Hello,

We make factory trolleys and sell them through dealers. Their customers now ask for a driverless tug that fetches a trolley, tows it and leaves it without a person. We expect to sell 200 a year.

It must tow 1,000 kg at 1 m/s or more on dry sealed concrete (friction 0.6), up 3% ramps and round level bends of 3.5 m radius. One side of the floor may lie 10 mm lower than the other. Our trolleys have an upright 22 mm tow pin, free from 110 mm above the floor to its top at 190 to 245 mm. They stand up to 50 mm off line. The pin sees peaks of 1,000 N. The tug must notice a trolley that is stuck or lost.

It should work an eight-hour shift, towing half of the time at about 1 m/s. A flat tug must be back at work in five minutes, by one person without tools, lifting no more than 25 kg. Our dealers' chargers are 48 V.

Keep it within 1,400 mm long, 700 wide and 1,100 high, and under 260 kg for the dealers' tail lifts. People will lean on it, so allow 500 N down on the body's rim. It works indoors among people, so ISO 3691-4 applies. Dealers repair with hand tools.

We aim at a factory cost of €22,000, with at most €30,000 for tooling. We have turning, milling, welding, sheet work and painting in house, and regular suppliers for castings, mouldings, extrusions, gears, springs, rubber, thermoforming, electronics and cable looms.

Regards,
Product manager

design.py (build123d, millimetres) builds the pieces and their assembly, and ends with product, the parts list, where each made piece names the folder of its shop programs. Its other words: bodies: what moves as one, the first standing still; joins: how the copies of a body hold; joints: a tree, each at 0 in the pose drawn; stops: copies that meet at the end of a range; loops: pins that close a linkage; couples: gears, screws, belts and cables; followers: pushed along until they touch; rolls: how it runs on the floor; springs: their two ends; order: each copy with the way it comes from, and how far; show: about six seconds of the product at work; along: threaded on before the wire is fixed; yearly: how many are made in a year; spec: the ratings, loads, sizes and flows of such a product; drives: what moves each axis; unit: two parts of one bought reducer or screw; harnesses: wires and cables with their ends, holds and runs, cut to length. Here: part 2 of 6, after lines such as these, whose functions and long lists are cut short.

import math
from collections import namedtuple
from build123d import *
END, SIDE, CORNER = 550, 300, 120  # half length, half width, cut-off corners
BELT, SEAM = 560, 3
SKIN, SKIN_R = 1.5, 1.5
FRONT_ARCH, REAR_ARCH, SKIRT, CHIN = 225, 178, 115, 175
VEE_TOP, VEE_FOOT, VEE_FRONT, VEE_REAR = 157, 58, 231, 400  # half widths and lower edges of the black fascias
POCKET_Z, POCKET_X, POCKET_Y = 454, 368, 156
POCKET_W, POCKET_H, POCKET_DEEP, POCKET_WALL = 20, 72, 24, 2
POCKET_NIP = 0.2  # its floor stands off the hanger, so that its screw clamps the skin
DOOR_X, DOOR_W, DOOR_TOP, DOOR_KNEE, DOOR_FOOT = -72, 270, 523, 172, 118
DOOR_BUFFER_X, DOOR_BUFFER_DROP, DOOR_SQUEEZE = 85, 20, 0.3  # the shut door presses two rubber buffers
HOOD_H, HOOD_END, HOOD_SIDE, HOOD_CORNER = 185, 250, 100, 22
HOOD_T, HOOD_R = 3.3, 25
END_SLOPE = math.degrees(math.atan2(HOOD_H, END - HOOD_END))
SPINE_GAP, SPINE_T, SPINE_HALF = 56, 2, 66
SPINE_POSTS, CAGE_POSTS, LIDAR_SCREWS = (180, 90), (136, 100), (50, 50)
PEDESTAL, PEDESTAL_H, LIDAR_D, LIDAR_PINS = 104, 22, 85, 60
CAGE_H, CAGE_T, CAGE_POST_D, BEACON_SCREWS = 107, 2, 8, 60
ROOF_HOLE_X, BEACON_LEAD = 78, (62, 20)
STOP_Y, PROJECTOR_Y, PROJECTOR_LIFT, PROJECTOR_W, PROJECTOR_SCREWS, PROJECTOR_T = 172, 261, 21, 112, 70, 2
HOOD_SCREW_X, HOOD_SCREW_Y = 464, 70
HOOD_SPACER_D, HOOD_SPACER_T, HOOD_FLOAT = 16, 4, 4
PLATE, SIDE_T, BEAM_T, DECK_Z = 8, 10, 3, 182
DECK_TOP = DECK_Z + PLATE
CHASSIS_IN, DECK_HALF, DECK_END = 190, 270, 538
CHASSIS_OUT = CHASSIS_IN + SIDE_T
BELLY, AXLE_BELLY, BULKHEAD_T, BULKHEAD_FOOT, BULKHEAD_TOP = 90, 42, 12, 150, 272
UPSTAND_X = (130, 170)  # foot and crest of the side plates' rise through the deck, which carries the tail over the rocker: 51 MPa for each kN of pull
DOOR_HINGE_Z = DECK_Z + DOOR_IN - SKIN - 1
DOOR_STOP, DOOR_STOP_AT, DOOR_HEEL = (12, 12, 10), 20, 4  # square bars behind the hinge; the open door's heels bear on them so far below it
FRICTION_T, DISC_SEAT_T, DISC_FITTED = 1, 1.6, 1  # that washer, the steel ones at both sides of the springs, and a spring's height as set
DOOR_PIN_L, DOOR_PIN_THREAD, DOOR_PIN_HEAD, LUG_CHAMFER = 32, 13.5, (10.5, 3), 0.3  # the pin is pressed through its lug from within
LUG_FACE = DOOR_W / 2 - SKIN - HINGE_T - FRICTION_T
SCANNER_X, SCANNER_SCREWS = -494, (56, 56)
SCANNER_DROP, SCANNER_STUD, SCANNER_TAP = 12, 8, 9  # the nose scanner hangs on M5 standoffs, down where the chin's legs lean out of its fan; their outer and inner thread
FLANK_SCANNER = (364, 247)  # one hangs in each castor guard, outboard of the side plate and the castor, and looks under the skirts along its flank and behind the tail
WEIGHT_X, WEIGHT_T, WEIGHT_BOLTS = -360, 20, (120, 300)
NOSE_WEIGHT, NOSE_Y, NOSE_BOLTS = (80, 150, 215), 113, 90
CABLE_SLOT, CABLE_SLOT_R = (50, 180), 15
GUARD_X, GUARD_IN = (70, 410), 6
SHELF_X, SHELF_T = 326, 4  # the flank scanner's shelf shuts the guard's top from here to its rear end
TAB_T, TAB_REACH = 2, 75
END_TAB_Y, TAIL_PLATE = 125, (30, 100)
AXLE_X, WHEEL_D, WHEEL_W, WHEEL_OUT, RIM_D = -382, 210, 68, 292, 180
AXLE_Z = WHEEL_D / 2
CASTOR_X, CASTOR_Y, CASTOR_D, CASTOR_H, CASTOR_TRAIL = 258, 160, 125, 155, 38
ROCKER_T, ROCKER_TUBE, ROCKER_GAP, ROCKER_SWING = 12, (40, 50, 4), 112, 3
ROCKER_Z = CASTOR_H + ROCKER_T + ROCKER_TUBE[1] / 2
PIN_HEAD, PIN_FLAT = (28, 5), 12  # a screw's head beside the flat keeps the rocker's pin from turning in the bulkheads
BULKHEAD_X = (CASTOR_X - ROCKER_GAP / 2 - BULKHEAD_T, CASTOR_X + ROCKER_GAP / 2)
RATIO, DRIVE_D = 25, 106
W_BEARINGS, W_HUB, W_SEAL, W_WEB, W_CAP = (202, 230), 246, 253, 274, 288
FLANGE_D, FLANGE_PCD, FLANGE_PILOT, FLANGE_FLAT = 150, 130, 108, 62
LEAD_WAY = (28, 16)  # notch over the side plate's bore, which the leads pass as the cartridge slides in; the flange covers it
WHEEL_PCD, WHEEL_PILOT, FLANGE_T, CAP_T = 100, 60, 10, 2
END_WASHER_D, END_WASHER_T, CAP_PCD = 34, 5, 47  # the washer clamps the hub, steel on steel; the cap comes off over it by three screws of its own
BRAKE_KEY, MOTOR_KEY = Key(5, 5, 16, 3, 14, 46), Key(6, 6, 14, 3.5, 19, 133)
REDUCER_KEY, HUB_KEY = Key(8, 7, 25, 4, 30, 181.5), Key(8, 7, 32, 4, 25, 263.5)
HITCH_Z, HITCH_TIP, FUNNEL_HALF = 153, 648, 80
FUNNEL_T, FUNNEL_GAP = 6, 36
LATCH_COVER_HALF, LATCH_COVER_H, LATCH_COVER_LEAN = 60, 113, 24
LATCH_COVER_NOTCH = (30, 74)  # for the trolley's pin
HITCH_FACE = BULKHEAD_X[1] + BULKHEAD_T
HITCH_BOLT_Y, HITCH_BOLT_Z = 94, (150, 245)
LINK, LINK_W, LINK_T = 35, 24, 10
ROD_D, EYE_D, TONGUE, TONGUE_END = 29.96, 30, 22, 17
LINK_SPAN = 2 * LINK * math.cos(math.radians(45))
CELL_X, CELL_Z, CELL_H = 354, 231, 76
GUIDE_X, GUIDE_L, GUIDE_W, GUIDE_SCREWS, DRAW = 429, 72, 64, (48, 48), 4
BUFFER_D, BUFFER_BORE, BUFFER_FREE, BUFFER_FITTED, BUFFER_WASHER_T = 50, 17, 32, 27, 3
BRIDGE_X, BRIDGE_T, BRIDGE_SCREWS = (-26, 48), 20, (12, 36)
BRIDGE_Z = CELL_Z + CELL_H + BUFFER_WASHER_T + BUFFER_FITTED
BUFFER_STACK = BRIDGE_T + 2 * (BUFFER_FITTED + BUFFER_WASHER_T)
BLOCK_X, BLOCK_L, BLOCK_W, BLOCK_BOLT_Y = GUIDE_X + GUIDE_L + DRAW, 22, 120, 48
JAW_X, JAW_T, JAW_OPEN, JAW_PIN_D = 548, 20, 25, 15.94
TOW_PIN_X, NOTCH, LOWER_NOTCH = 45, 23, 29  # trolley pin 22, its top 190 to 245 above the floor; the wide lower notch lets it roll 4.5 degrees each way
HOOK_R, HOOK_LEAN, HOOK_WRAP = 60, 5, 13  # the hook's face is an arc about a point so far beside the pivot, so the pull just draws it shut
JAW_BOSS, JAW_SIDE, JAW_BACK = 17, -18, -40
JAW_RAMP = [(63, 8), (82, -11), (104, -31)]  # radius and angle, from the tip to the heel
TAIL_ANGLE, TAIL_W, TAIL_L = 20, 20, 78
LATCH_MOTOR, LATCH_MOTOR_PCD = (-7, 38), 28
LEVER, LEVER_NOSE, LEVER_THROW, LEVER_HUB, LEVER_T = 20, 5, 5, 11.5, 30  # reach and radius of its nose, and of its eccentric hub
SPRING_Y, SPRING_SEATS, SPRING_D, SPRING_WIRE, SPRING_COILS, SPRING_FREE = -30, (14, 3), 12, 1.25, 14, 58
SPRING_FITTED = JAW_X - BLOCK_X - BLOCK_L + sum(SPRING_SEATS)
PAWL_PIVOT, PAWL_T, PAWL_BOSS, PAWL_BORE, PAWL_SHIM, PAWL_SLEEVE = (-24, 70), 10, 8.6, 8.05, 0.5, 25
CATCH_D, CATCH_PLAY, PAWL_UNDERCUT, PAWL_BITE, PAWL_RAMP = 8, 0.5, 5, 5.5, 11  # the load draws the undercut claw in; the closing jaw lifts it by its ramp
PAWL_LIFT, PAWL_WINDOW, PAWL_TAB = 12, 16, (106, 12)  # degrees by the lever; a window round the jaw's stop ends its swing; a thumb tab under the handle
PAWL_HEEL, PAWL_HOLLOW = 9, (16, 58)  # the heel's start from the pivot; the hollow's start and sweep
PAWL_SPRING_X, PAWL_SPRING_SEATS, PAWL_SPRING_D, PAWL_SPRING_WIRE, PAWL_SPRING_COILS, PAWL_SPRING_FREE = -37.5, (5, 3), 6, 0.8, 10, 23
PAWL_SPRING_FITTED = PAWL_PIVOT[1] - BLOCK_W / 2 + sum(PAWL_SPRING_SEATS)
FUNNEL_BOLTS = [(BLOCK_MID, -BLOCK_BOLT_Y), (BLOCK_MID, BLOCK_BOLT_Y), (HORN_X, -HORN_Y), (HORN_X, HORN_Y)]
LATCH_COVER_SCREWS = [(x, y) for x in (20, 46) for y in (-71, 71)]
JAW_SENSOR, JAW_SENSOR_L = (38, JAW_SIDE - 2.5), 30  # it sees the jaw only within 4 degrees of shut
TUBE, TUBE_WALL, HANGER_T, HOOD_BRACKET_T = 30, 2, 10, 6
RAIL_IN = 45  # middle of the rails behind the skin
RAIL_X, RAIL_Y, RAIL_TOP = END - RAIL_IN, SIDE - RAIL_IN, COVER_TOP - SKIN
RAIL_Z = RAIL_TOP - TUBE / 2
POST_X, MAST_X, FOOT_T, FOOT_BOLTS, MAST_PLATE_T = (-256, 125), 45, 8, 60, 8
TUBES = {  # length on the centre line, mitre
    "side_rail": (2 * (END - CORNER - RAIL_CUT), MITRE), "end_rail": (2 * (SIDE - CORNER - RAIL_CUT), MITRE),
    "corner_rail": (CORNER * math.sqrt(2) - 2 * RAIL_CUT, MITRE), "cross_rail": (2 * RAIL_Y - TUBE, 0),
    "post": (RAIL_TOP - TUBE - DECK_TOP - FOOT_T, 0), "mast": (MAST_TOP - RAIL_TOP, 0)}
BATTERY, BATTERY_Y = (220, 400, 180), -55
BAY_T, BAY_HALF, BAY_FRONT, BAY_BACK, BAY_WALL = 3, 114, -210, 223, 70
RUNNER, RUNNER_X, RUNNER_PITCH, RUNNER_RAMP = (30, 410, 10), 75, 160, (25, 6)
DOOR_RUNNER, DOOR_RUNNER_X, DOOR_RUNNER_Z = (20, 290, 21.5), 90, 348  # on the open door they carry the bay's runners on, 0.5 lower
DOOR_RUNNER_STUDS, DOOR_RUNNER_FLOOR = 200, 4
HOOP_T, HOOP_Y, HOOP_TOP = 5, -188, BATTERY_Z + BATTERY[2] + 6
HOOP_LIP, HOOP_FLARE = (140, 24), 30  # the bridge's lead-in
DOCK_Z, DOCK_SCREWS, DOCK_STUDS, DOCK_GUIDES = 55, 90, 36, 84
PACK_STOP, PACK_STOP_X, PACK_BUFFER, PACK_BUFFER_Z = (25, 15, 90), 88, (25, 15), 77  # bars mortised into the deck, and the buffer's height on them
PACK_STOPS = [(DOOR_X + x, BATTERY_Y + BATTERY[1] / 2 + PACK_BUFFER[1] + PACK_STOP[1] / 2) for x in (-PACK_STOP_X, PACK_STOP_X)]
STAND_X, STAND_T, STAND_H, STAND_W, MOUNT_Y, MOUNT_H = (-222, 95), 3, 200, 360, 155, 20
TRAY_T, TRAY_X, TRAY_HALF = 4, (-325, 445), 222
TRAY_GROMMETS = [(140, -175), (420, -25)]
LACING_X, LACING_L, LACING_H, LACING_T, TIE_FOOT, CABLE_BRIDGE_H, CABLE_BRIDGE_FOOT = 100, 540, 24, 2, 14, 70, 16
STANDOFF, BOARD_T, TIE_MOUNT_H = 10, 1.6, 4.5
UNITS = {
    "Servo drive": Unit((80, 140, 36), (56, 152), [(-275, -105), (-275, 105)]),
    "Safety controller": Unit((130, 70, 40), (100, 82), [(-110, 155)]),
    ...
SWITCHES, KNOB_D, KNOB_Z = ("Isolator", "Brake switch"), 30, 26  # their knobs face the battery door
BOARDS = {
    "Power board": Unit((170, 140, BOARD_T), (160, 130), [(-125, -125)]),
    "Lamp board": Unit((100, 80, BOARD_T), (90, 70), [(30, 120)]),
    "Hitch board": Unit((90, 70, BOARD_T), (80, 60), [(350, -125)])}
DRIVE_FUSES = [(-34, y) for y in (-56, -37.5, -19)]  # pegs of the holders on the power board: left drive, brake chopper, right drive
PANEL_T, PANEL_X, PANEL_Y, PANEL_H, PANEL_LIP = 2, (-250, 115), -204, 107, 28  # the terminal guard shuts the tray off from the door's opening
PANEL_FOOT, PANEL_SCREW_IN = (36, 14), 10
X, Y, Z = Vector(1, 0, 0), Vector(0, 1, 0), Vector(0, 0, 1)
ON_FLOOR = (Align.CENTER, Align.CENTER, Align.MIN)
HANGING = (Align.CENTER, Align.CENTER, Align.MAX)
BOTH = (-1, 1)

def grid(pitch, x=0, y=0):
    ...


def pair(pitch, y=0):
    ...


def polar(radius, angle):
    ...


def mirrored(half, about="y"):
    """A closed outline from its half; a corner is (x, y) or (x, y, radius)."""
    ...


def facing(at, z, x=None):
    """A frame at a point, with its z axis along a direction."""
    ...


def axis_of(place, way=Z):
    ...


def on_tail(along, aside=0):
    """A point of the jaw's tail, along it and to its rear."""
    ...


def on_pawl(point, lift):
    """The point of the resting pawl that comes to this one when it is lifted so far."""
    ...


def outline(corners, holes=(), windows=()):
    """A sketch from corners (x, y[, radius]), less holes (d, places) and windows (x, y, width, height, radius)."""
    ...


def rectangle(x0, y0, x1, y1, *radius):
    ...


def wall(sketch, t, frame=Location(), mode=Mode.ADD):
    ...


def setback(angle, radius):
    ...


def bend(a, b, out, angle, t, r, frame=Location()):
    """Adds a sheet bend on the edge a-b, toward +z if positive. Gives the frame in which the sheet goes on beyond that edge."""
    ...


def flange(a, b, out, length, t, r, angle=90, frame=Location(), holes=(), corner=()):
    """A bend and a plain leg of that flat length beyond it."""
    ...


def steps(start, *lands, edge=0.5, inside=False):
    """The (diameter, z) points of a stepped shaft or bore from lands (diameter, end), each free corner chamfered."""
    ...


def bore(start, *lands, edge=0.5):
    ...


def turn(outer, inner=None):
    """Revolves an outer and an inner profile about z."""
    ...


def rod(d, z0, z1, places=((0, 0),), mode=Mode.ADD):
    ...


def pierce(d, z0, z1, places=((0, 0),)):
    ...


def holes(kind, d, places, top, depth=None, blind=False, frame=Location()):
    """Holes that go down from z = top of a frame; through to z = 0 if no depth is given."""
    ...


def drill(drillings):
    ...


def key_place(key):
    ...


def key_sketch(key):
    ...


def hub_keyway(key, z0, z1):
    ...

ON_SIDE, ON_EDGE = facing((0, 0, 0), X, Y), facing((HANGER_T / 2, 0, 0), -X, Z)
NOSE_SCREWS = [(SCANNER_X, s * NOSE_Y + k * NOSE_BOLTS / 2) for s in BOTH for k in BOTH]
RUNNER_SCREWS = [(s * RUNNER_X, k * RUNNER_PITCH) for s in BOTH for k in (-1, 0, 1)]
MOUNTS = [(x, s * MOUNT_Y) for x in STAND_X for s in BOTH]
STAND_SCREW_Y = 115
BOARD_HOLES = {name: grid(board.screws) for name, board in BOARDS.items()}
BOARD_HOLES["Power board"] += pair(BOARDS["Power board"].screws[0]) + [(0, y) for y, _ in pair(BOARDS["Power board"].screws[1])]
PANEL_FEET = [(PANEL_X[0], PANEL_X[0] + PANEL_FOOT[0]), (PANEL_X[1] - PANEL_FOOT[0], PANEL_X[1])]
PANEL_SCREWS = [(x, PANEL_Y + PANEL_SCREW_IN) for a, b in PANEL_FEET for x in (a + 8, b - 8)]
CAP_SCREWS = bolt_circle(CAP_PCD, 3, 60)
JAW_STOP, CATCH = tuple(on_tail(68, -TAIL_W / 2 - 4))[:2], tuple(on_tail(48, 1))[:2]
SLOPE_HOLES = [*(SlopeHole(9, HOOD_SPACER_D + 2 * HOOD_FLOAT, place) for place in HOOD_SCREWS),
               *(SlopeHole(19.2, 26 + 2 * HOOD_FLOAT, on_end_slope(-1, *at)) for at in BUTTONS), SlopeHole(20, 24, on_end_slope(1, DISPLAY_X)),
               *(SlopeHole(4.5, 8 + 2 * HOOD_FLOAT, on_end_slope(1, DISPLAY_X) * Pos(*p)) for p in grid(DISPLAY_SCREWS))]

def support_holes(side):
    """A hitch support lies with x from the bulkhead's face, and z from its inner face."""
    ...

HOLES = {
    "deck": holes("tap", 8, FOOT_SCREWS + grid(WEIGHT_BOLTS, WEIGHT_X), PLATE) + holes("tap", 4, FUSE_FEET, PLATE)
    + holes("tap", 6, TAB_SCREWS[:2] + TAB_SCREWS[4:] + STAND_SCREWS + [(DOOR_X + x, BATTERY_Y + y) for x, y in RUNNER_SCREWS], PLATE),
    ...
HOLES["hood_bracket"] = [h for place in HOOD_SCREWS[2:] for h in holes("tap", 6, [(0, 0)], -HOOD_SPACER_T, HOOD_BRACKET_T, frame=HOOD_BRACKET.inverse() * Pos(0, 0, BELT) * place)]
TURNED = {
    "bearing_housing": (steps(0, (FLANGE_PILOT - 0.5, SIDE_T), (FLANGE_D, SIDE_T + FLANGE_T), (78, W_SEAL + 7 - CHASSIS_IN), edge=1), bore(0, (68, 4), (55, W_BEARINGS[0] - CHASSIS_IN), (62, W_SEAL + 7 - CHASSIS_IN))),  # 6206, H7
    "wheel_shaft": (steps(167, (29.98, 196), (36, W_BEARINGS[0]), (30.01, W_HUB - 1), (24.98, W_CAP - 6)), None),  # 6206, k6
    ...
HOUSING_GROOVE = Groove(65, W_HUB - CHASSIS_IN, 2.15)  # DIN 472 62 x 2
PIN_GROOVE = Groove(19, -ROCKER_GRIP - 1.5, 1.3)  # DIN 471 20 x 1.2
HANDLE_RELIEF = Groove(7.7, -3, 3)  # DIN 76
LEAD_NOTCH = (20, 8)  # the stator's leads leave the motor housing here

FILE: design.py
def make_cover_tab():
    """Spot welded inside a cover and screwed to the deck from below; its large hole clears a frame bolt's tip"""
    with BuildPart() as tab:
        wall(outline([(-15, TAB_T), (15, TAB_T), (15, 36, 3), (-15, 36, 3)]), TAB_T)
        reach = TAB_REACH - SKIN - 2 * TAB_T
        flange((-15, TAB_T), (15, TAB_T), -Y, reach + 12, TAB_T, TAB_T, holes=[(7, [(0, TAB_T - reach)]), (11, [(0, TAB_T - reach + TAB_REACH - RAIL_IN)])], corner=(5,))
    return tab.part


def pocket_hollow():
    with BuildPart() as hollow:
        with BuildSketch(Plane.XY.offset(POCKET_WALL)):
            RectangleRounded(POCKET_W - 2 * POCKET_WALL, POCKET_H - 2 * POCKET_WALL, 2.5)
        extrude(amount=-POCKET_DEEP, taper=1.5)
        fillet(hollow.edges().group_by(Axis.Z)[0], 1)
        rod(5.5, -POCKET_DEEP, 0)
    return hollow.part


def make_cover_pocket():
    """A recessed grip whose rim holds a cover; its screw lies at the bottom."""
    with BuildPart() as pocket:
        with BuildSketch():
            RectangleRounded(POCKET_W + 6, POCKET_H + 6, 5)
        extrude(amount=POCKET_WALL, taper=4)
        with BuildSketch():
            RectangleRounded(POCKET_W, POCKET_H, 4.5)
        extrude(amount=-POCKET_DEEP, taper=1.5)
        add(pocket_hollow(), mode=Mode.SUBTRACT)
    return pocket.part


def hood_form(inset):
    """The hood's faceted shape with blended creases, inset from its outside; it runs on below the belt."""
    runs = (END - HOOD_END, SIDE - HOOD_SIDE, (END + SIDE - CORNER - HOOD_END - HOOD_SIDE + HOOD_CORNER) / math.sqrt(2))
    rings = []
    for z in (-20, HOOD_H - inset):
        a, b, c = (base - run * z / HOOD_H - inset * math.hypot(run, HOOD_H) / HOOD_H for base, run in zip((END, SIDE, (END + SIDE - CORNER) / math.sqrt(2)), runs))
        cut = a + b - c * math.sqrt(2)
        rings.append([Vector(x, y, z) for x, y in mirrored([(a - cut, -b), (a, cut - b), (a, b - cut), (a - cut, b)])])
    low, top = rings
    facets = [low[::-1], top, *([low[k - 1], low[k], top[k], top[k - 1]] for k in range(8))]
    with BuildPart() as form:
        add(Solid(Shell([Face(Wire.make_polygon(corners)) for corners in facets])))
        fillet([edge for edge in form.edges() if edge.center().Z > 0], HOOD_R - inset)
    return form.part


def make_hood():
    with BuildPart() as hood:
        add(hood_form(0))
        split(bisect_by=Plane.XY)
        add(hood_form(HOOD_T), mode=Mode.SUBTRACT)
        drill(HOLES["hood"])
    return hood.part


def make_spine():
    """The black band over the hood; its origin lies under the middle of its crest."""
    rise = HOOD_H + SPINE_GAP
    back = setback(END_SLOPE, 20)
    crest = END - rise / math.tan(math.radians(END_SLOPE)) - back
    tip = crest + rise / math.sin(math.radians(END_SLOPE)) - back - 1
    with BuildPart() as spine:
        cuts = [(6.6, grid(SPINE_POSTS)), (4.5, grid(CAGE_POSTS) + grid(LIDAR_SCREWS)), (25, [(ROOF_HOLE_X, 0)])]
        wall(outline(rectangle(-crest, -SPINE_HALF, crest, SPINE_HALF), cuts), SPINE_T)
        for s in BOTH:
            slope = bend((s * crest, -SPINE_HALF), (s * crest, SPINE_HALF), X * s, -END_SLOPE, SPINE_T, 20)
            wall(outline(mirrored([(s * crest, SPINE_HALF), (s * tip, VEE_TOP, 3)], "x")), SPINE_T, slope)
        drill([h for d, _, place in SLOPE_HOLES for h in holes("drill", d, [(0, 0)], SPINE_T, frame=Pos(0, 0, -rise) * place)])
    return spine.part


def turned(name):
    with BuildPart() as piece:
        turn(*TURNED[name])
        drill(HOLES.get(name, []))
    return piece.part


def make_spine_post():
    return turned("spine_post")


def make_cage_post():
    return turned("cage_post")


def make_cage_roof():
    with BuildPart() as roof:
        cuts = [(4.5, grid(CAGE_POSTS) + [(0, s * BEACON_SCREWS / 2) for s in BOTH]), (11, [BEACON_LEAD])]
        wall(outline(mirrored([(78, -60, 8), (95, -36, 8), (95, 36, 8), (78, 60, 8)]), cuts), CAGE_T)
    return roof.part


PEDESTAL_R = 18


def make_lidar_pedestal():
    with BuildPart() as pedestal:
        with BuildSketch():
            RectangleRounded(PEDESTAL, PEDESTAL, PEDESTAL_R)
        extrude(amount=PEDESTAL_H)
        drill(HOLES["lidar_pedestal"])
    return pedestal.part


def make_projector_bracket():
    t = PROJECTOR_T
    root = PROJECTOR_W / 2 - t
    with BuildPart() as bracket:
        wall(outline(rectangle(-root, -15, root, 15), [(5.5, [(s * PROJECTOR_SCREWS / 2, 0) for s in BOTH]), (16, [(0, 0)])]), t)
        for s in BOTH:
            flange((s * root, -15), (s * root, 15), X * s, PROJECTOR_LIFT + 8, t, t, holes=[(5.5, [(s * (root + PROJECTOR_LIFT - 2 * t), 0)])], corner=(12,))
    return bracket.part


# ================================================================ Chassis: MIG welded plate
def scanner_holes(at):
    return [(6.6, grid(SCANNER_SCREWS, *at)), (26, [at])]


def make_deck():
    rear = BULKHEAD_X[0]
    with BuildPart() as deck:
        slot = [(rear, CHASSIS_OUT + 0.4), (UPSTAND_X[0], CHASSIS_OUT + 0.4), (UPSTAND_X[0], CHASSIS_IN), (rear, CHASSIS_IN)]
        half = [(-DECK_END, 160, 10), (-500, CHASSIS_OUT), (-300, CHASSIS_OUT, 10), (-300, DECK_HALF, 5), (rear, DECK_HALF, 10), *slot, (rear, 24), (rear - 14, 24, 5)]
        cuts = [*scanner_holes((SCANNER_X, 0)), (13.5, NOSE_SCREWS)]
        windows = [(DOOR_X, BATTERY_Y + y, length, width, 15) for y, length, width in ((-70, 210, 110), (80, 210, 130), (200, 130, 50), (292, 130, 44))]
        windows += [*((155, s * 100, 36, 130, 15) for s in BOTH), *((x, 0, 50, 180, 15) for x in (STAND_X[0], STAND_X[1] - 15))]
        hinges = [(DOOR_X + s * (LUG_FACE + 4.5), -DECK_HALF, 10, 28, 3) for s in BOTH]
        mortises = [(x, y - 0.2, PACK_STOP[0] + 0.6, PACK_STOP[1] + 0.4, 0.3) for x, y in PACK_STOPS]
        wall(outline(mirrored(half, "x"), cuts, [(AXLE_X, 0, *CABLE_SLOT, CABLE_SLOT_R), *windows, *hinges, *mortises]), PLATE)
        drill(HOLES["deck"])
    return deck.part


def make_side_plate():
    swing = math.radians(ROCKER_SWING)
    stop = ROCKER_Z + ROCKER_TUBE[1] / 2 / math.cos(swing) + CHASSIS_OUT * math.tan(swing)
    a, b = CASTOR_X - ROCKER_GAP / 2, CASTOR_X + ROCKER_GAP / 2
    with BuildPart() as plate:
        corners = [(-500, DECK_Z), (-500, 150, 10), (AXLE_X - 66, AXLE_BELLY, 15), (AXLE_X + 70, AXLE_BELLY, 15), (AXLE_X + 118, BELLY, 15), (120, BELLY, 15),
                   (185, BULKHEAD_FOOT, 15), (a, BULKHEAD_FOOT), (a, stop, 20), (b, stop, 20), (b, BULKHEAD_FOOT), (500, BULKHEAD_FOOT, 10), (500, DECK_Z), (400, DECK_Z),
                   (b + 24, BULKHEAD_TOP, 10), (UPSTAND_X[1], BULKHEAD_TOP, 15), (UPSTAND_X[0], DECK_TOP + 6), (UPSTAND_X[0], DECK_Z)]
        windows = [(x, (BELLY + DECK_Z) / 2, length, 50, 15) for x, length in ((DOOR_X - 100, 170), (DOOR_X + 98, 166))] + [(b + 42, 202, 34, 56, 12)]
        lead_way = (AXLE_X, AXLE_Z + FLANGE_PILOT / 2, LEAD_WAY[0], 2 * LEAD_WAY[1], 5)
        wall(outline(corners, [(FLANGE_PILOT, [(AXLE_X, AXLE_Z)])], [*windows, lead_way]), SIDE_T)
        drill(HOLES["side_plate"])
    return plate.part


def make_front_bulkhead():
    windows = [(s * 105, (DECK_TOP + BULKHEAD_TOP) / 2 - 6, 130, 50, 15) for s in BOTH]
    with BuildPart() as plate:
        wall(outline(mirrored([(20, ROCKER_Z - 28, 10), (45, DECK_Z - 4, 10), (CHASSIS_IN, DECK_Z - 4), (CHASSIS_IN, BULKHEAD_TOP)]), windows=windows), BULKHEAD_T)
        drill(HOLES["front_bulkhead"])
    return plate.part


def make_rear_bulkhead():
    with BuildPart() as plate:
        wall(outline(mirrored([(108, 131, 8), (120, BULKHEAD_FOOT, 8), (CHASSIS_IN, BULKHEAD_FOOT), (CHASSIS_IN, BULKHEAD_TOP)])), BULKHEAD_T)
        drill(HOLES["rear_bulkhead"])
    return plate.part


def make_tail_plate():
    """Reaches in from the side plate to a tab of the rear cover."""
    front, back = (END - TAB_REACH + s * TAIL_PLATE[0] / 2 for s in BOTH)
    tip = CHASSIS_OUT - TAIL_PLATE[1]
    with BuildPart() as plate:
        wall(outline([(front, tip, 8), (back, tip, 8), (back, CHASSIS_OUT), (front, CHASSIS_OUT)]), PLATE)
        drill(HOLES["tail_plate"])
    return plate.part


def make_axle_beam():
    """A trough between the side plates that ties them together and shields both motors."""
    t, half, slant = BEAM_T, 64, 30
    back = setback(45, 2 * t)
    floor, height = half - slant - back, DECK_Z - AXLE_BELLY - 3
    knee = floor + slant * math.sqrt(2) - 2 * back
    with BuildPart() as beam:
        wall(outline(rectangle(-floor, -CHASSIS_IN, floor, CHASSIS_IN)), t)
        for s in BOTH:
            leg = flange((s * floor, -CHASSIS_IN), (s * floor, CHASSIS_IN), X * s, knee - floor, t, t, 45,
                         holes=[(18, [(s * (floor + 16), k * CHASSIS_IN) for k in BOTH])])  # clear of the drive bolts
            flange((s * knee, -CHASSIS_IN), (s * knee, CHASSIS_IN), X * s, height - slant - back, t, t, 45, leg)
    return beam.part


def make_castor_guard():
    """The black skirt under a rear arch, welded to the side plate."""
    t, half, high = BEAM_T, (GUARD_X[1] - GUARD_X[0]) / 2 - 2 * BEAM_T, (REAR_ARCH - SKIRT) / 2
    with BuildPart() as guard:
        wall(outline(rectangle(-half, -high, half, high)), t)
        for s in BOTH:
            flange((s * half, -high), (s * half, high), X * s, SIDE - GUARD_IN - CHASSIS_OUT - 2 * t, t, t)
    return guard.part


def make_scanner_shelf():
    """Welded from above to the side plate, and from outside to the castor guard, half of whose rim it covers"""
    back, out = GUARD_X[1] - BEAM_T / 2, SIDE - GUARD_IN - BEAM_T / 2
    with BuildPart() as shelf:
        wall(outline([(SHELF_X, CHASSIS_OUT), (back, CHASSIS_OUT), (back, out, 1.5 * BEAM_T), (SHELF_X, out)], scanner_holes(FLANK_SCANNER)), SHELF_T)
    return shelf.part


def make_door_lug():
    foot = DECK_TOP - DOOR_HINGE_Z
    with BuildPart() as lug:
        wall(outline([(-9, foot, 8), (50, foot), (50, 0), (28, 10), (-9, 10, 8)]), PLATE)
        drill(HOLES["door_lug"])
        chamfer(lug.edges().filter_by(lambda edge: edge.is_closed), LUG_CHAMFER)
    return lug.part


def make_door_stop():
    with BuildPart() as stop:
        Box(*DOOR_STOP, align=ON_FLOOR)
    return stop.part


def make_door_pin():
    return turned("door_pin")


def make_traction_weight():
    with BuildPart() as weight:
        wall(outline(rectangle(-85, -190, 85, 190, 15), windows=[(AXLE_X - WEIGHT_X, 0, CABLE_SLOT[0] + 10, CABLE_SLOT[1] + 30, 20)]), WEIGHT_T)
        drill(HOLES["traction_weight"])
    return weight.part


def make_nose_weight():
    with BuildPart() as weight:
        Box(*NOSE_WEIGHT, align=ON_FLOOR)
        drill(HOLES["nose_weight"])
    return weight.part


def make_rocker_plate():
    with BuildPart() as plate:
        pad = [(46, -CASTOR_Y - 53, 8), (46, 53 - CASTOR_Y, 8), (ROCKER_TUBE[0] / 2 + 4, 75 - CASTOR_Y, 8)]
        wall(outline(mirrored(mirrored(pad, "x")), windows=[(0, 0, 22, 2 * CASTOR_Y + 50, 10)]), ROCKER_T)
        drill(HOLES["rocker_plate"])
    return plate.part


def box_section(w, h, t):
    with BuildSketch() as section:
        RectangleRounded(w, h, 1.5 * t)
        RectangleRounded(w - 2 * t, h - 2 * t, 0.5 * t, mode=Mode.SUBTRACT)
    return section.sketch


ROCKER_L = 412


def make_rocker_tube():
    with BuildPart() as tube:
        extrude(box_section(*ROCKER_TUBE), amount=ROCKER_L / 2, both=True)
        drill(HOLES["rocker_tube"])
    return tube.part


def make_rocker_sleeve():
    return turned("rocker_sleeve")


def grooved(name, groove):
    with BuildPart() as pin:
        turn(*TURNED[name])
        revolve(Plane.XZ * outline(rectangle(groove.d / 2, groove.z, groove.d, groove.z + groove.width)), Axis.Z, mode=Mode.SUBTRACT)
    return pin.part


def make_rocker_pin():
    d, height = PIN_HEAD
    with BuildPart() as pin:
        add(grooved("rocker_pin", PIN_GROOVE))
        wall(outline(rectangle(-d, -d, -PIN_FLAT, d)), height, mode=Mode.SUBTRACT)
    return pin.part


# ================================================================ Upper frame: MIG welded tube
def frame_tube(name):
    """Along z; a mitred tube is longest at +x."""
    length, mitre = TUBES[name]
    with BuildPart() as tube:
        extrude(box_section(TUBE, TUBE, TUBE_WALL), amount=length / 2 + TUBE, both=True)
        for s in BOTH:
            along, across = polar(1, mitre)
            split(bisect_by=Plane((0, 0, s * length / 2), z_dir=(across, 0, -s * along)))
    return tube.part


def make_side_rail():
    return frame_tube("side_rail")


def make_end_rail():
    return frame_tube("end_rail")


def make_corner_rail():
    return frame_tube("corner_rail")


def make_cross_rail():
    return frame_tube("cross_rail")


def make_post():
    return frame_tube("post")


def make_mast():
    return frame_tube("mast")


def make_post_foot():
    with BuildPart() as foot:
        wall(outline(rectangle(-43, -TUBE / 2, 43, TUBE / 2, 5), [(9, [(s * FOOT_BOLTS / 2, 0) for s in BOTH]), (8, [(0, 0)])]), FOOT_T)
    return foot.part


def make_hanger():
    """On edge under a rail, with x inward from the outside; its two noses back the skin behind a pocket's rim."""
    nose, seat, top = POCKET_H / 2 + 1, POCKET_DEEP + POCKET_NIP, RAIL_TOP - TUBE - POCKET_Z
    with BuildPart() as hanger:
        mouth = mirrored([(SKIN, nose + 6), (SKIN, nose), (seat, nose, 1)], "x")
        back = [(seat + HANGER_T, -nose - 11, 8), (seat + HANGER_T, nose, 20), (RAIL_IN + 5, top), (RAIL_IN - TUBE / 2, top), (seat - 2, nose + 10, 6)]
        wall(outline(mouth + back), HANGER_T)
        drill(HOLES["hanger"])
    return hanger.part


def make_buffer_block():
    """On edge under the side rail, with x inward from the seat of a door buffer; it is cut back for the door's rim."""
    with BuildPart() as stop:
        wall(outline([(0, -8, 2), (24, -8, 6), (32, DOOR_BUFFER_DROP), (14, DOOR_BUFFER_DROP), (8, 8, 3), (0, 8, 2)]), HANGER_T)
        drill(HOLES["buffer_block"])
    return stop.part


def make_mast_plate():
    with BuildPart() as plate:
        wall(outline(rectangle(-108, -60, 108, 60, 12), [(26, [(ROOF_HOLE_X, 0)]), (8, [(s * MAST_X, 0) for s in BOTH])]), MAST_PLATE_T)
        drill(HOLES["mast_plate"])
    return plate.part


def make_hood_bracket():
    t, angle, half = HOOD_BRACKET_T, 90 - END_SLOPE, HOOD_SCREW_Y + 15
    slope = math.radians(END_SLOPE)
    knee = (RAIL_IN + TUBE / 2) * math.tan(slope) - HOOD_SPACER_T / math.cos(slope) - setback(angle, 2 * t)
    with BuildPart() as bracket:
        wall(outline(rectangle(-half, RAIL_Z - BELT, half, knee)), t)
        flange((-half, knee), (half, knee), Y, 42, t, t, angle, corner=(6,))
        drill(HOLES["hood_bracket"])
    return bracket.part


# ================================================================ Battery bay and electronics tray
def make_battery_tray():
    root, back = BAY_HALF - 2 * BAY_T, BAY_BACK - 2 * BAY_T
    dock = back + DOCK_Z - 2 * BAY_T
    with BuildPart() as tray:
        wall(outline(mirrored([(root, BAY_FRONT), (root, back - 12), (65, back - 12), (65, back)]), [(6.6, RUNNER_SCREWS)], [(0, y, 100, 150, 15) for y in (-100, 80)]), BAY_T)
        for s in BOTH:
            flange((s * root, BAY_FRONT), (s * root, back - 12), X * s, BAY_WALL - 2 * BAY_T, BAY_T, BAY_T, corner=(4,))
        end = bend((-65, back), (65, back), Y, 90, BAY_T, BAY_T)
        corners = mirrored([(65, back), (65, dock + 30, 8)])
        wall(outline(corners, [(5.5, [(s * DOCK_SCREWS / 2, dock) for s in BOTH])], [(0, dock, 66, 30, 4)]), BAY_T, end)
    return tray.part

def make_battery_bridge():
    root, lip = BAY_HALF - HOOP_T, HOOP_LIP[0] / 2
    with BuildPart() as bridge:
        wall(outline(mirrored([(root, -16), (root, 16), (lip, 16, 2), (lip, 20)]), [(17, [(0, 0)])]), HOOP_T)
        flange((-lip, 20), (lip, 20), Y, HOOP_LIP[1], HOOP_T, HOOP_T, -HOOP_FLARE, corner=(5,))
        for s in BOTH:
            flange((s * root, -16), (s * root, 16), X * s, HOOP_TOP - DECK_TOP - 45, HOOP_T, HOOP_T)
    return bridge.part


def make_battery_stop():
    with BuildPart() as stop:
        Box(*PACK_STOP, align=ON_FLOOR)
        drill(HOLES["battery_stop"])
    return stop.part


def make_plunger_boss():
    return turned("plunger_boss")


def runner_holes(places, height, d, seat_d, floor):
    frame = ON_SIDE.inverse()
    return holes("drill", d, places, height, frame=frame) + holes("flat", seat_d, places, height, height - floor, True, frame)


# The screws clamp steel sleeves that stand 0.2 proud, so the bay's runners are free to swell
HOLES["battery_runner"] = runner_holes([(0, k * RUNNER_PITCH) for k in (-1, 0, 1)], RUNNER[2], 8.5, 12, 4.8)
HOLES["door_runner"] = runner_holes([(0, s * DOOR_RUNNER_STUDS / 2) for s in BOTH], DOOR_RUNNER[2], 6, 13, DOOR_RUNNER_FLOOR)


def runner(name, size, start):
    """Drawn on its side, with a ramp at each end."""
    (width, length, height), (run, rise) = size, RUNNER_RAMP
    with BuildPart() as rail:
        half = [(length / 2, 0), (length / 2, height - rise), (length / 2 - run, height)]
        wall(outline(mirrored(half)), width, Pos(start + length / 2, 0, -width / 2))
        drill(HOLES[name])
    return rail.part


def make_battery_runner():
    return runner("battery_runner", RUNNER, -DECK_HALF - BATTERY_Y)


def make_door_runner():
    return runner("door_runner", DOOR_RUNNER, -DOOR_RUNNER[1] / 2)


def make_tray_stand():
    """A channel on edge; a key reaches its foot's screws through its top."""
    half, low, high, reach = STAND_W / 2, 2 * STAND_T, STAND_H - 2 * STAND_T, 25 - 2 * STAND_T
    with BuildPart() as stand:
        wall(outline(rectangle(-half, low, half, high), windows=[(s * 82, STAND_H / 2, 125, 150, 20) for s in BOTH]), STAND_T)
        flange((-half, low), (half, low), -Y, 34, STAND_T, STAND_T, holes=[(6.6, [(s * STAND_SCREW_Y, low - reach) for s in BOTH])], corner=(5,))
        flange((-half, high), (half, high), Y, 34, STAND_T, STAND_T, holes=[(d, pair(2 * y, high + reach)) for d, y in ((12, STAND_SCREW_Y), (6.6, MOUNT_Y))], corner=(5,))
    return stand.part


def make_electronics_tray():
    """Drawn upside down, with its top face on z = 0."""
    root = TRAY_HALF - 2 * TRAY_T
    with BuildPart() as tray:
        wall(outline(rectangle(TRAY_X[0], -root, TRAY_X[1], root), [(6.6, MOUNTS), (30, [(x, -y) for x, y in TRAY_GROMMETS])]), TRAY_T)
        for s in BOTH:
            flange((TRAY_X[0], s * root), (TRAY_X[1], s * root), Y * s, 16, TRAY_T, TRAY_T, corner=(5,))
        drill(HOLES["electronics_tray"])
    return tray.part


def make_terminal_guard():
    """Drops over both switches' knobs. Its lip reaches out under the side rail; z points to the door."""
    t, (x0, x1) = PANEL_T, PANEL_X
    low, high = 2 * t, PANEL_H - 2 * t
    (a, wide_a), (b, wide_b) = sorted((UNITS[name].at[0][0], UNITS[name].size[0] / 2 + 2) for name in SWITCHES)
    r, sill = KNOB_D / 2 + 1, 8.5
    arches = [p for x in (a, b) for p in ((x - r, sill), (x - r, KNOB_Z + r, r - 1), (x + r, KNOB_Z + r, r - 1), (x + r, sill))]
    with BuildPart() as guard:
        wall(outline([(x0, low), (a - wide_a, low), (a - wide_a, sill), *arches, (b + wide_b, sill), (b + wide_b, low), (x1, low), (x1, high), (x0, high)]), t)
        flange((x0, high), (x1, high), Y, PANEL_LIP, t, t, corner=(5,))
        for start, stop in PANEL_FEET:
            screws = [(x, low + t - PANEL_SCREW_IN) for x, _ in PANEL_SCREWS if start < x < stop]
            flange((start, low), (stop, low), -Y, PANEL_FOOT[1], t, t, -90, holes=[(4.5, screws)], corner=(3,))
    return guard.part


def tie_bar(length, height, width, foot, hole):
    """A strap on two feet for cable ties, drawn upside down."""
    t, half = LACING_T, width / 2
    root, rise = length / 2 - 2 * t, height - 4 * t
    with BuildPart() as bar:
        wall(outline(rectangle(-root, -half, root, half)), t)
        for s in BOTH:
            leg = flange((s * root, -half), (s * root, half), X * s, rise, t, t)
            flange((s * (root + rise), -half), (s * (root + rise), half), X * s, foot - t + half, t, t, -90, leg, [(hole, [(s * (root + rise + foot - t), 0)])], (3,))
    return bar.part


def make_lacing_bar():
    return tie_bar(LACING_L, LACING_H, 16, TIE_FOOT, 4.5)


def make_cable_bridge():
    return tie_bar(WEIGHT_BOLTS[1] - 2 * CABLE_BRIDGE_FOOT, CABLE_BRIDGE_H, 24, CABLE_BRIDGE_FOOT, 10)


def bare_board(name, *pegs):
    length, width, t = BOARDS[name].size
    with BuildPart() as board:
        wall(outline(rectangle(-length / 2, -width / 2, length / 2, width / 2), [(3.2, BOARD_HOLES[name]), *pegs]), t)
    return board.part


def make_power_board():
    return bare_board("Power board", (2.4, DRIVE_FUSES))


def make_lamp_board():
    return bare_board("Lamp board")


def make_hitch_board():
    return bare_board("Hitch board")


# ================================================================ Drive cartridge: z is the axle, outward; y is up
def make_bearing_housing():
    with BuildPart() as housing:
        turn(*TURNED["bearing_housing"])
        pierce(HOUSING_GROOVE.d, HOUSING_GROOVE.z, HOUSING_GROOVE.z + HOUSING_GROOVE.width)
        split(bisect_by=Plane((0, -FLANGE_FLAT, 0), z_dir=Y))
        drill(HOLES["bearing_housing"])
    return housing.part


def make_wheel_shaft():
    with BuildPart() as shaft:
        turn(*TURNED["wheel_shaft"])
        for key in (REDUCER_KEY, HUB_KEY):
            wall(key_sketch(key), key.h, key_place(key), Mode.SUBTRACT)
        drill(HOLES["wheel_shaft"])
    return shaft.part


def make_rotor_shaft():
    with BuildPart() as shaft:
        turn(*TURNED["rotor_shaft"])
        for key in (BRAKE_KEY, MOTOR_KEY):
            wall(key_sketch(key), key.h, key_place(key), Mode.SUBTRACT)
    return shaft.part


def make_hub():
    with BuildPart() as hub:
        turn(*TURNED["hub"])
        hub_keyway(HUB_KEY, 0, W_CAP - W_HUB)
        drill(HOLES["hub"])
    return hub.part


def make_motor_housing():
    with BuildPart() as housing:
        turn(*TURNED["motor_housing"])
        wall(outline(rectangle(-LEAD_NOTCH[0] / 2, 0, LEAD_NOTCH[0] / 2, DRIVE_D)), LEAD_NOTCH[1], mode=Mode.SUBTRACT)
        drill(HOLES["motor_housing"])
    return housing.part


def make_front_shield():
    return turned("front_shield")


def make_rear_shield():
    return turned("rear_shield")


def make_inner_spacer():
    return turned("inner_spacer")


def make_outer_spacer():
    return turned("outer_spacer")


def make_end_washer():
    return turned("end_washer")


def make_wheel_cap():
    with BuildPart() as cap:
        with BuildSketch():
            Circle(RIM_D / 2 - 5)
            Circle(END_WASHER_D / 2 + 0.4, mode=Mode.SUBTRACT)
        extrude(amount=CAP_T)
        pierce(4.5, 0, CAP_T, CAP_SCREWS)
    return cap.part


# ================================================================ Hitch
def hitch_support(side):
    r, way = 10, -side
    root, low, high = PLATE + r, -GUIDE_W / 2 - 4, BULKHEAD_TOP - HITCH_Z - 5
    top, tail = BRIDGE_Z + BRIDGE_T + 4 - HITCH_Z, GUIDE_X + GUIDE_L - HITCH_FACE - 2
    reach = HITCH_BOLT_Y - GUIDE_W / 2 - PLATE - r
    with BuildPart() as support:
        corners = [(root, low), (tail, low, 5), (tail, -low, 5), (92, -low + 4, 20), (78, top, 8), (root + 4, top, 8), (root + 4, high), (root, high)]
        middle_pin = (way * (CELL_X + LINK_SPAN / 2 - HITCH_FACE), LINK_SPAN / 2)
        wall(outline([(way * x, *rest) for x, *rest in corners], [(20, [middle_pin])], [(way * 52, 112, 32, 116, 12)]), PLATE)
        bolts = [(13.5, [(way * (root - reach), z - HITCH_Z) for z in HITCH_BOLT_Z])]
        flange((way * root, low), (way * root, high), X * side, reach + 20, PLATE, r, holes=bolts, corner=(8,))
        drill(support_holes(side))
    return support.part


def make_left_hitch_support():
    return hitch_support(-1)


def make_right_hitch_support():
    return hitch_support(1)


GUIDE_BORE, GUIDE_LIP = 45, (32, 3)  # linear plain bearing 30 x 45 x 64, H7


def make_rod_guide():
    with BuildPart() as guide:
        Box(GUIDE_W, GUIDE_W, GUIDE_L, align=ON_FLOOR)
        pierce(GUIDE_LIP[0], 0, GUIDE_L)
        pierce(GUIDE_BORE, GUIDE_LIP[1], GUIDE_L)
        chamfer(guide.edges().filter_by(GeomType.CIRCLE).sort_by(Axis.Z)[-1], 0.5)
        drill(HOLES["rod_guide"])
    return guide.part


def make_cell_bridge():
    with BuildPart() as bridge:
        wall(outline(rectangle(BRIDGE_X[0], -GUIDE_W / 2, BRIDGE_X[1], GUIDE_W / 2)), BRIDGE_T)
        drill(HOLES["cell_bridge"])
    return bridge.part


def tongued(name):
    """A turned piece with two flats for the long links."""
    with BuildPart() as piece:
        turn(*TURNED[name])
        with Locations(*[(0, s * (TONGUE / 2 + 10), TONGUE_END) for s in BOTH]):
            Box(40, 20, 40, align=HANGING, mode=Mode.SUBTRACT)
        drill(HOLES[name])
    return piece.part


def make_hitch_rod():
    return tongued("hitch_rod")


def make_cell_shaft():
    return tongued("cell_shaft")


def make_long_link():
    with BuildPart() as link:
        with BuildSketch():
            SlotCenterToCenter(2 * LINK, LINK_W)
        extrude(amount=LINK_T)
        drill(HOLES["long_link"])
    return link.part


def make_short_link():
    with BuildPart() as link:
        with BuildSketch(Pos(LINK / 2, 0)):
            SlotCenterToCenter(LINK, LINK_W)
        extrude(amount=LINK_T)
        drill(HOLES["short_link"])
    return link.part


def make_hitch_block():
    with BuildPart() as block:
        Box(BLOCK_L, BLOCK_W, FUNNEL_GAP)
        drill(HOLES["hitch_block"])
    return block.part


def funnel_plate(name, notch, cuts=()):
    front, tip, seat = BLOCK_X + 0.5 - JAW_X, HITCH_TIP - JAW_X, TOW_PIN_X + (notch - NOTCH) / 2
    with BuildPart() as plate:
        half = [(front, FUNNEL_HALF, 5), (tip, FUNNEL_HALF, 8), (tip, 64, 6), (seat + 10, notch / 2, 12), (seat, notch / 2)]
        wall(outline(mirrored(half, "x"), [(notch, [(seat, 0)]), (8.5, FUNNEL_BOLTS), *cuts]), FUNNEL_T)
        drill(HOLES[name])
    return plate.part


def make_lower_funnel_plate():
    return funnel_plate("lower_funnel_plate", LOWER_NOTCH)


def make_upper_funnel_plate():
    return funnel_plate("upper_funnel_plate", NOTCH, [(PLANETARY_GEAR_MOTOR_BOSS + 0.2, [LATCH_MOTOR]), (8.4, [JAW_SENSOR])])


def make_jaw():
    """A hook that the pull draws shut and the pawl locks. Its ramp rises at 35 degrees and runs out behind the funnel's wall; it has an ear for the spring and a tail for the lever."""
    throat = math.degrees(math.asin((JAW_SIDE + HOOK_LEAN) / HOOK_R))
    tail = [tuple(on_tail(along, s * TAIL_W / 2))[:2] for along, s in ((0, -1), (TAIL_L, -1), (TAIL_L, 1), (22, 1))]
    knee, ear, neck = (52, JAW_BACK), (0, JAW_BACK), (24, JAW_SIDE)
    with BuildPart() as jaw:
        with BuildSketch() as shape:
            with BuildLine():
                hook = CenterArc((0, -HOOK_LEAN), HOOK_R, throat, HOOK_WRAP - throat)
                ramp = ThreePointArc(*(polar(*p) for p in JAW_RAMP))
                Line(hook @ 1, ramp @ 0)
                Polyline(ramp @ 1, knee, ear, (0, 0), *tail, neck, hook @ 0)
            make_face()
            Circle(JAW_BOSS)
            for corner, radius in ((hook @ 0, 4), (hook @ 1, 1.5), (ramp @ 0, 3), (ramp @ 1, 3), (knee, 20), (ear, 2), (neck, 8), (tail[-1], 10),
                                   ((0, -JAW_BOSS), 4), (on_tail(JAW_BOSS, -TAIL_W / 2), 4)):
                fillet(shape.vertices().sort_by_distance(Vector(corner))[0], radius)
        extrude(amount=JAW_T, dir=Z)
        drill(HOLES["jaw"])
    return jaw.part


def make_latch_lever():
    """Its nose first lifts the pawl. Then its eccentric hub, on the jaw's tail, draws the hook off a pin that pulls with up to 280 N, dry, and its nose throws the jaw open."""
    across, along = polar(1, math.degrees(math.asin((LEVER_HUB - LEVER_NOSE) / (LEVER - LEVER_THROW))))
    lobes = ((LEVER_THROW, LEVER_HUB), (LEVER, LEVER_NOSE))
    with BuildPart() as lever:
        with BuildSketch():
            add(outline(mirrored([(radius * across, reach + radius * along) for reach, radius in lobes])))
            for reach, radius in lobes:
                with Locations((0, reach)):
                    Circle(radius)
        extrude(amount=LEVER_T)
        drill(HOLES["latch_lever"])
    return lever.part


def make_pawl():
    """A claw round the jaw's catch pin, drawn about the jaw's pin. The lever's nose lifts it by its heel, and holds it up along its hollow"""
    (x, y), (tab, tab_w), seat = PAWL_PIVOT, PAWL_TAB, CATCH_D / 2 + CATCH_PLAY
    claw = Pos(CATCH) * Rot(0, 0, math.degrees(math.atan2(CATCH[1] - y, CATCH[0] - x)) - PAWL_UNDERCUT)
    *roots, tip, ramp = (tuple((claw * Pos(p)).position)[:2] for p in ((-seat, seat), (seat, seat), (seat, -PAWL_BITE), (seat + PAWL_RAMP, PAWL_RAMP - PAWL_BITE)))
    thumb = [tuple(on_tail(along, s * tab_w / 2))[:2] for along, s in ((TAIL_L + 4, 1), (tab, 1), (tab, -1), (TAIL_L + 4, -1))]
    arm = [(BLOCK_X - JAW_X, y + PAWL_BOSS), (BLOCK_X - JAW_X, y), (x - PAWL_BOSS + 2, y)]
    heel = [(x - 4, y - PAWL_BOSS), (x + PAWL_HEEL, y - PAWL_BOSS)]
    with BuildPart() as pawl:
        with BuildSketch() as shape:
            with BuildLine():
                hollow = CenterArc(on_pawl(LATCH_MOTOR, PAWL_LIFT), LEVER + LEVER_NOSE, *PAWL_HOLLOW)
                Polyline(hollow @ 0, *roots, tip, ramp, *thumb, *arm, *heel, hollow @ 1)
            make_face()
            for corner, radius in ((hollow @ 0, 1), *((p, seat - 0.3) for p in roots), (tip, 1), (ramp, 4), *((p, 5) for p in thumb),
                                   (arm[0], 3), (arm[2], seat), (heel[0], 6), (heel[1], 10)):
                fillet(shape.vertices().sort_by_distance(Vector(corner))[0], radius)
        extrude(amount=PAWL_T, dir=Z)
        drill(HOLES["pawl"])
    return pawl.part


def make_jaw_pin():
    return turned("jaw_pin")


def make_jaw_bush():
    return turned("jaw_bush")


def make_funnel_spacer():
    return turned("funnel_spacer")


def make_release_handle():
    return grooved("release_handle", HANDLE_RELIEF)


def make_jaw_spring():
    # The coil's envelope at its fitted length
    return ring(SPRING_D - 2 * SPRING_WIRE, SPRING_D, SPRING_FITTED)


def make_pawl_spring():
    # The coil's envelope at its fitted length
    return ring(PAWL_SPRING_D - 2 * PAWL_SPRING_WIRE, PAWL_SPRING_D, PAWL_SPRING_FITTED)


def make_latch_cover():
    """A sloping back with a top and two cheeks on feet; its origin lies on the upper funnel plate, over the jaw's pin."""
    t, r, turn_in = SKIN, SKIN_R, 90 - LATCH_COVER_LEAN
    root, crest, length = LATCH_COVER_HALF - t - r, Vector(18, 0, LATCH_COVER_H), 104
    level, rise = polar(1, LATCH_COVER_LEAN)
    back = facing(crest, (-level, 0, -rise), -Y)
    start = -setback(turn_in, t + r)
    with BuildPart() as cover:
        notch = [(LATCH_COVER_NOTCH[0] / 2, LATCH_COVER_NOTCH[1] - length, 8), (LATCH_COVER_NOTCH[0] / 2, -length, 4)]
        wall(outline(mirrored([*notch, (root, -length), (root, -6), (root - 1, -6), (root - 1, start)])), t, back)
        flange((1 - root, start), (root - 1, start), Y, 22, t, r, turn_in, back)
        for s in BOTH:
            cheek = bend((s * root, -length), (s * root, -6), X * s, 90, t, r, back)
            side_view = [(56, t + r), (8, t + r), (8, 8), (-5, 8), (-5, LATCH_COVER_H - 2), (12, LATCH_COVER_H - 2)]
            corners = [tuple((cheek.inverse() * Pos(x, -s * LATCH_COVER_HALF, z)).position)[:2] for x, z in side_view]
            wall(outline([(s * root, -6), (s * root, -length), *corners]), t, cheek)
            flange(*corners[:2], axis_of(cheek.inverse(), -Z), 17, t, r, -90, cheek, corner=(3,))
        pierce(4.5, 0, t, LATCH_COVER_SCREWS)
    return cover.part


# ================================================================ Standard parts
def ring(inside, outside, height, z=0):
    with BuildPart() as part:
        rod(outside, z, z + height)
        if inside:
            pierce(inside, z, z + height)
    return part.part


def hexagon(across_flats):
    with BuildSketch() as sketch:
        RegularPolygon(across_flats / 2, 6, major_radius=False)
    return sketch.sketch


def block(length, width, z0, z1, radius=3, at=(0, 0), mode=Mode.ADD):
    wall(outline(rectangle(-length / 2, -width / 2, length / 2, width / 2, *([radius] if radius else []))), z1 - z0, Pos(*at, z0), mode)


HEADS = {  # diameter, height, key
    "ISO4762": {3: (5.5, 3, 2.5), 4: (7, 4, 3), 5: (8.5, 5, 4), 6: (10, 6, 5), 8: (13, 8, 6), 10: (16, 10, 8), 12: (18, 12, 10)},
    "ISO7380": {4: (7.6, 2.2, 2.5), 5: (9.5, 2.75, 3), 6: (10.5, 3.3, 4)},
    "ISO4017": {10: (16, 6.4, 0)}, "ISO10642": {10: (22.4, 6.2, 6)}}
NUTS = {"ISO4035 M8x1": (8, 13, 4), "ISO4035 M12": (12, 18, 6), "ISO7040 M6": (6, 10, 7), "ISO7040 M8": (8, 13, 9.2)}
WASHERS = {"ISO7089 M8": (8.4, 16, DISC_SEAT_T), "ISO7093 M6": (6.4, 18, 1.6), "ISO7093 M8": (8.4, 24, 2), "ISO7093 M16": (17, 50, BUFFER_WASHER_T)}


def make_screw(standard, d, length):
    across, high, key = HEADS[standard][d]
    top = 0 if standard == "ISO10642" else high
    with BuildPart() as screw:
        turn([(d - 0.8, -length), (d, 0.4 - length), (d, 0)])
        if standard == "ISO4017":
            wall(hexagon(across), high)
        else:
            turn({"ISO4762": [(across, 0), (across, 0.9 * high), (0.9 * across, high)],
                  "ISO7380": [(across, 0), (across, 0.2 * high), (0.8 * across, 0.65 * high), (0.5 * across, high)],
                  "ISO10642": [(d, -high), (across, 0)]}[standard])
            wall(hexagon(key), high, Pos(0, 0, top - 0.55 * high), Mode.SUBTRACT)
    return screw.part


def make_nut(d, across_flats, height, flange_d=0):
    with BuildPart() as nut:
        wall(hexagon(across_flats), height)
        if flange_d:
            rod(flange_d, 0, 1)
        pierce(d, 0, height)
    return nut.part


def make_standard(name):
    standard, size = name.split()
    numbers = [int(n) for n in size.lstrip("M").split("x")]
    if standard == "ISO2338":
        return ring(0, *numbers)
    if standard == "ISO8734":
        return revolved(steps(0, numbers, edge=0.8))
    return make_nut(*NUTS[name]) if name in NUTS else ring(*WASHERS[name]) if name in WASHERS else make_screw(standard, *numbers)


def make_cell_screw():
    """Its shoulder seats on the cell, and so sets the springs' preload."""
    with BuildPart() as screw:
        turn(steps(-BUFFER_STACK - 18, (12, -BUFFER_STACK), (15.97, 0), (24, 11)))
        wall(hexagon(8), 6, Pos(0, 0, 5), Mode.SUBTRACT)
    return screw.part


def make_key(key):
    with BuildPart() as part:
        wall(key_sketch(key), key.h)
    return part.part


def revolved(outer, inner=None):
    with BuildPart() as part:
        turn(outer, inner)
    return part.part


def make_race(inside, outside, width):
    return revolved(steps(0, (outside, width), edge=0.4), bore(0, (inside, width), edge=0.4))


def make_grommet(hole, inside, t):
    return revolved(steps(-t - 2, (hole + 4, -t), (hole, 0), (hole + 4, 2), edge=0), [(inside, -t - 2), (inside, 2)])


def make_tray_bushing():
    """Its eight barbed fingers snap under the tray."""
    tip = -TRAY_T - 4
    with BuildPart() as bushing:
        turn([(29, tip), (30.8, -TRAY_T - 0.1), (29.9, -TRAY_T - 0.1), (29.9, 0), (34, 0), (33, 2)], [(27.9, tip), (27.9, 2)])
        with PolarLocations(15, 8):
            Box(4, 1.5, -tip, align=HANGING, mode=Mode.SUBTRACT)
    return bushing.part


def make_rod_wiper():
    case = GUIDE_BORE + 0.2
    return revolved([(case, 0), (case, 4), (40, 4), (40, 1.2), (34, 1.2), (31, 4)], [(33, 0), (29.6, 3.5)])


def make_slot_edging():
    """A rubber channel laid round the deck's cable slot."""
    (width, length), radius = CABLE_SLOT, CABLE_SLOT_R
    with BuildPart() as edging:
        block(width, length, 0, PLATE, radius)
        for z in (-1.5, PLATE):
            block(width + 8, length + 8, z, z + 1.5, radius + 4)
        block(width - 3, length - 3, -1.5, PLATE + 1.5, radius - 1.5, mode=Mode.SUBTRACT)
    return edging.part


def make_rocker_bush():
    return revolved(steps(-20, (23.06, 0), (30, 1.5), edge=0), [(20, -20), (20, 1.5)])


def make_rubber_mount():
    with BuildPart() as mount:
        rod(25, 0, MOUNT_H)
        rod(6, -18, MOUNT_H + 18)
    return mount.part


def make_battery_buffer():
    d, height = PACK_BUFFER
    return revolved([(6, -18), (6, 0), (d, 0), (d - 4, height, 1.5)])


def make_tube_plug():
    w, h, t = ROCKER_TUBE
    with BuildPart() as cap:
        block(w, h, 0, 3, 1.5 * t)
        block(w - 2 * t + 0.08, h - 2 * t + 0.08, -12, 0, 0.5 * t)
        block(w - 2 * t - 5, h - 2 * t - 5, -12, 0, 1, mode=Mode.SUBTRACT)
    return cap.part


def make_tie_mount():
    with BuildPart() as mount:
        block(19, 19, 0, 1.5, 2)
        block(10, 6, 0, TIE_MOUNT_H, 1)
        block(6, 8, 1.5, 3.3, 0, mode=Mode.SUBTRACT)
    return mount.part


def make_standoff():
    with BuildPart() as standoff:
        wall(hexagon(5.5), STANDOFF)
        rod(3, -6, 0)
        pierce(3, STANDOFF - 6, STANDOFF)
    return standoff.part


def make_nose_standoff():
    with BuildPart() as standoff:
        wall(hexagon(10), SCANNER_DROP)
        rod(5, -SCANNER_STUD, 0)
        pierce(5, SCANNER_DROP - SCANNER_TAP, SCANNER_DROP)
    return standoff.part


# ================================================================ Bought units
PLUGS = {"XT60": (15.5, 8.2, 8), "MR60": (19, 8, 8), "RJ45": (11.7, 6.6, 13), "USB-A": (16, 8, 12), "USB-C": (12, 6.5, 6.5), "M12 8": (15, 15, 9),
         **{f"Micro-Fit 2x{n}": (3 * n + 0.9, 6.9, 6) for n in range(1, 8)}}
INSERTS = {"XT60": (11.5, 4.3), "MR60": (15, 3.5), "USB-A": (11, 1.8), "USB-C": (6.7, 0.7), "M12 8": (8, 8)}
Socket = namedtuple("Socket", "kind at out row")
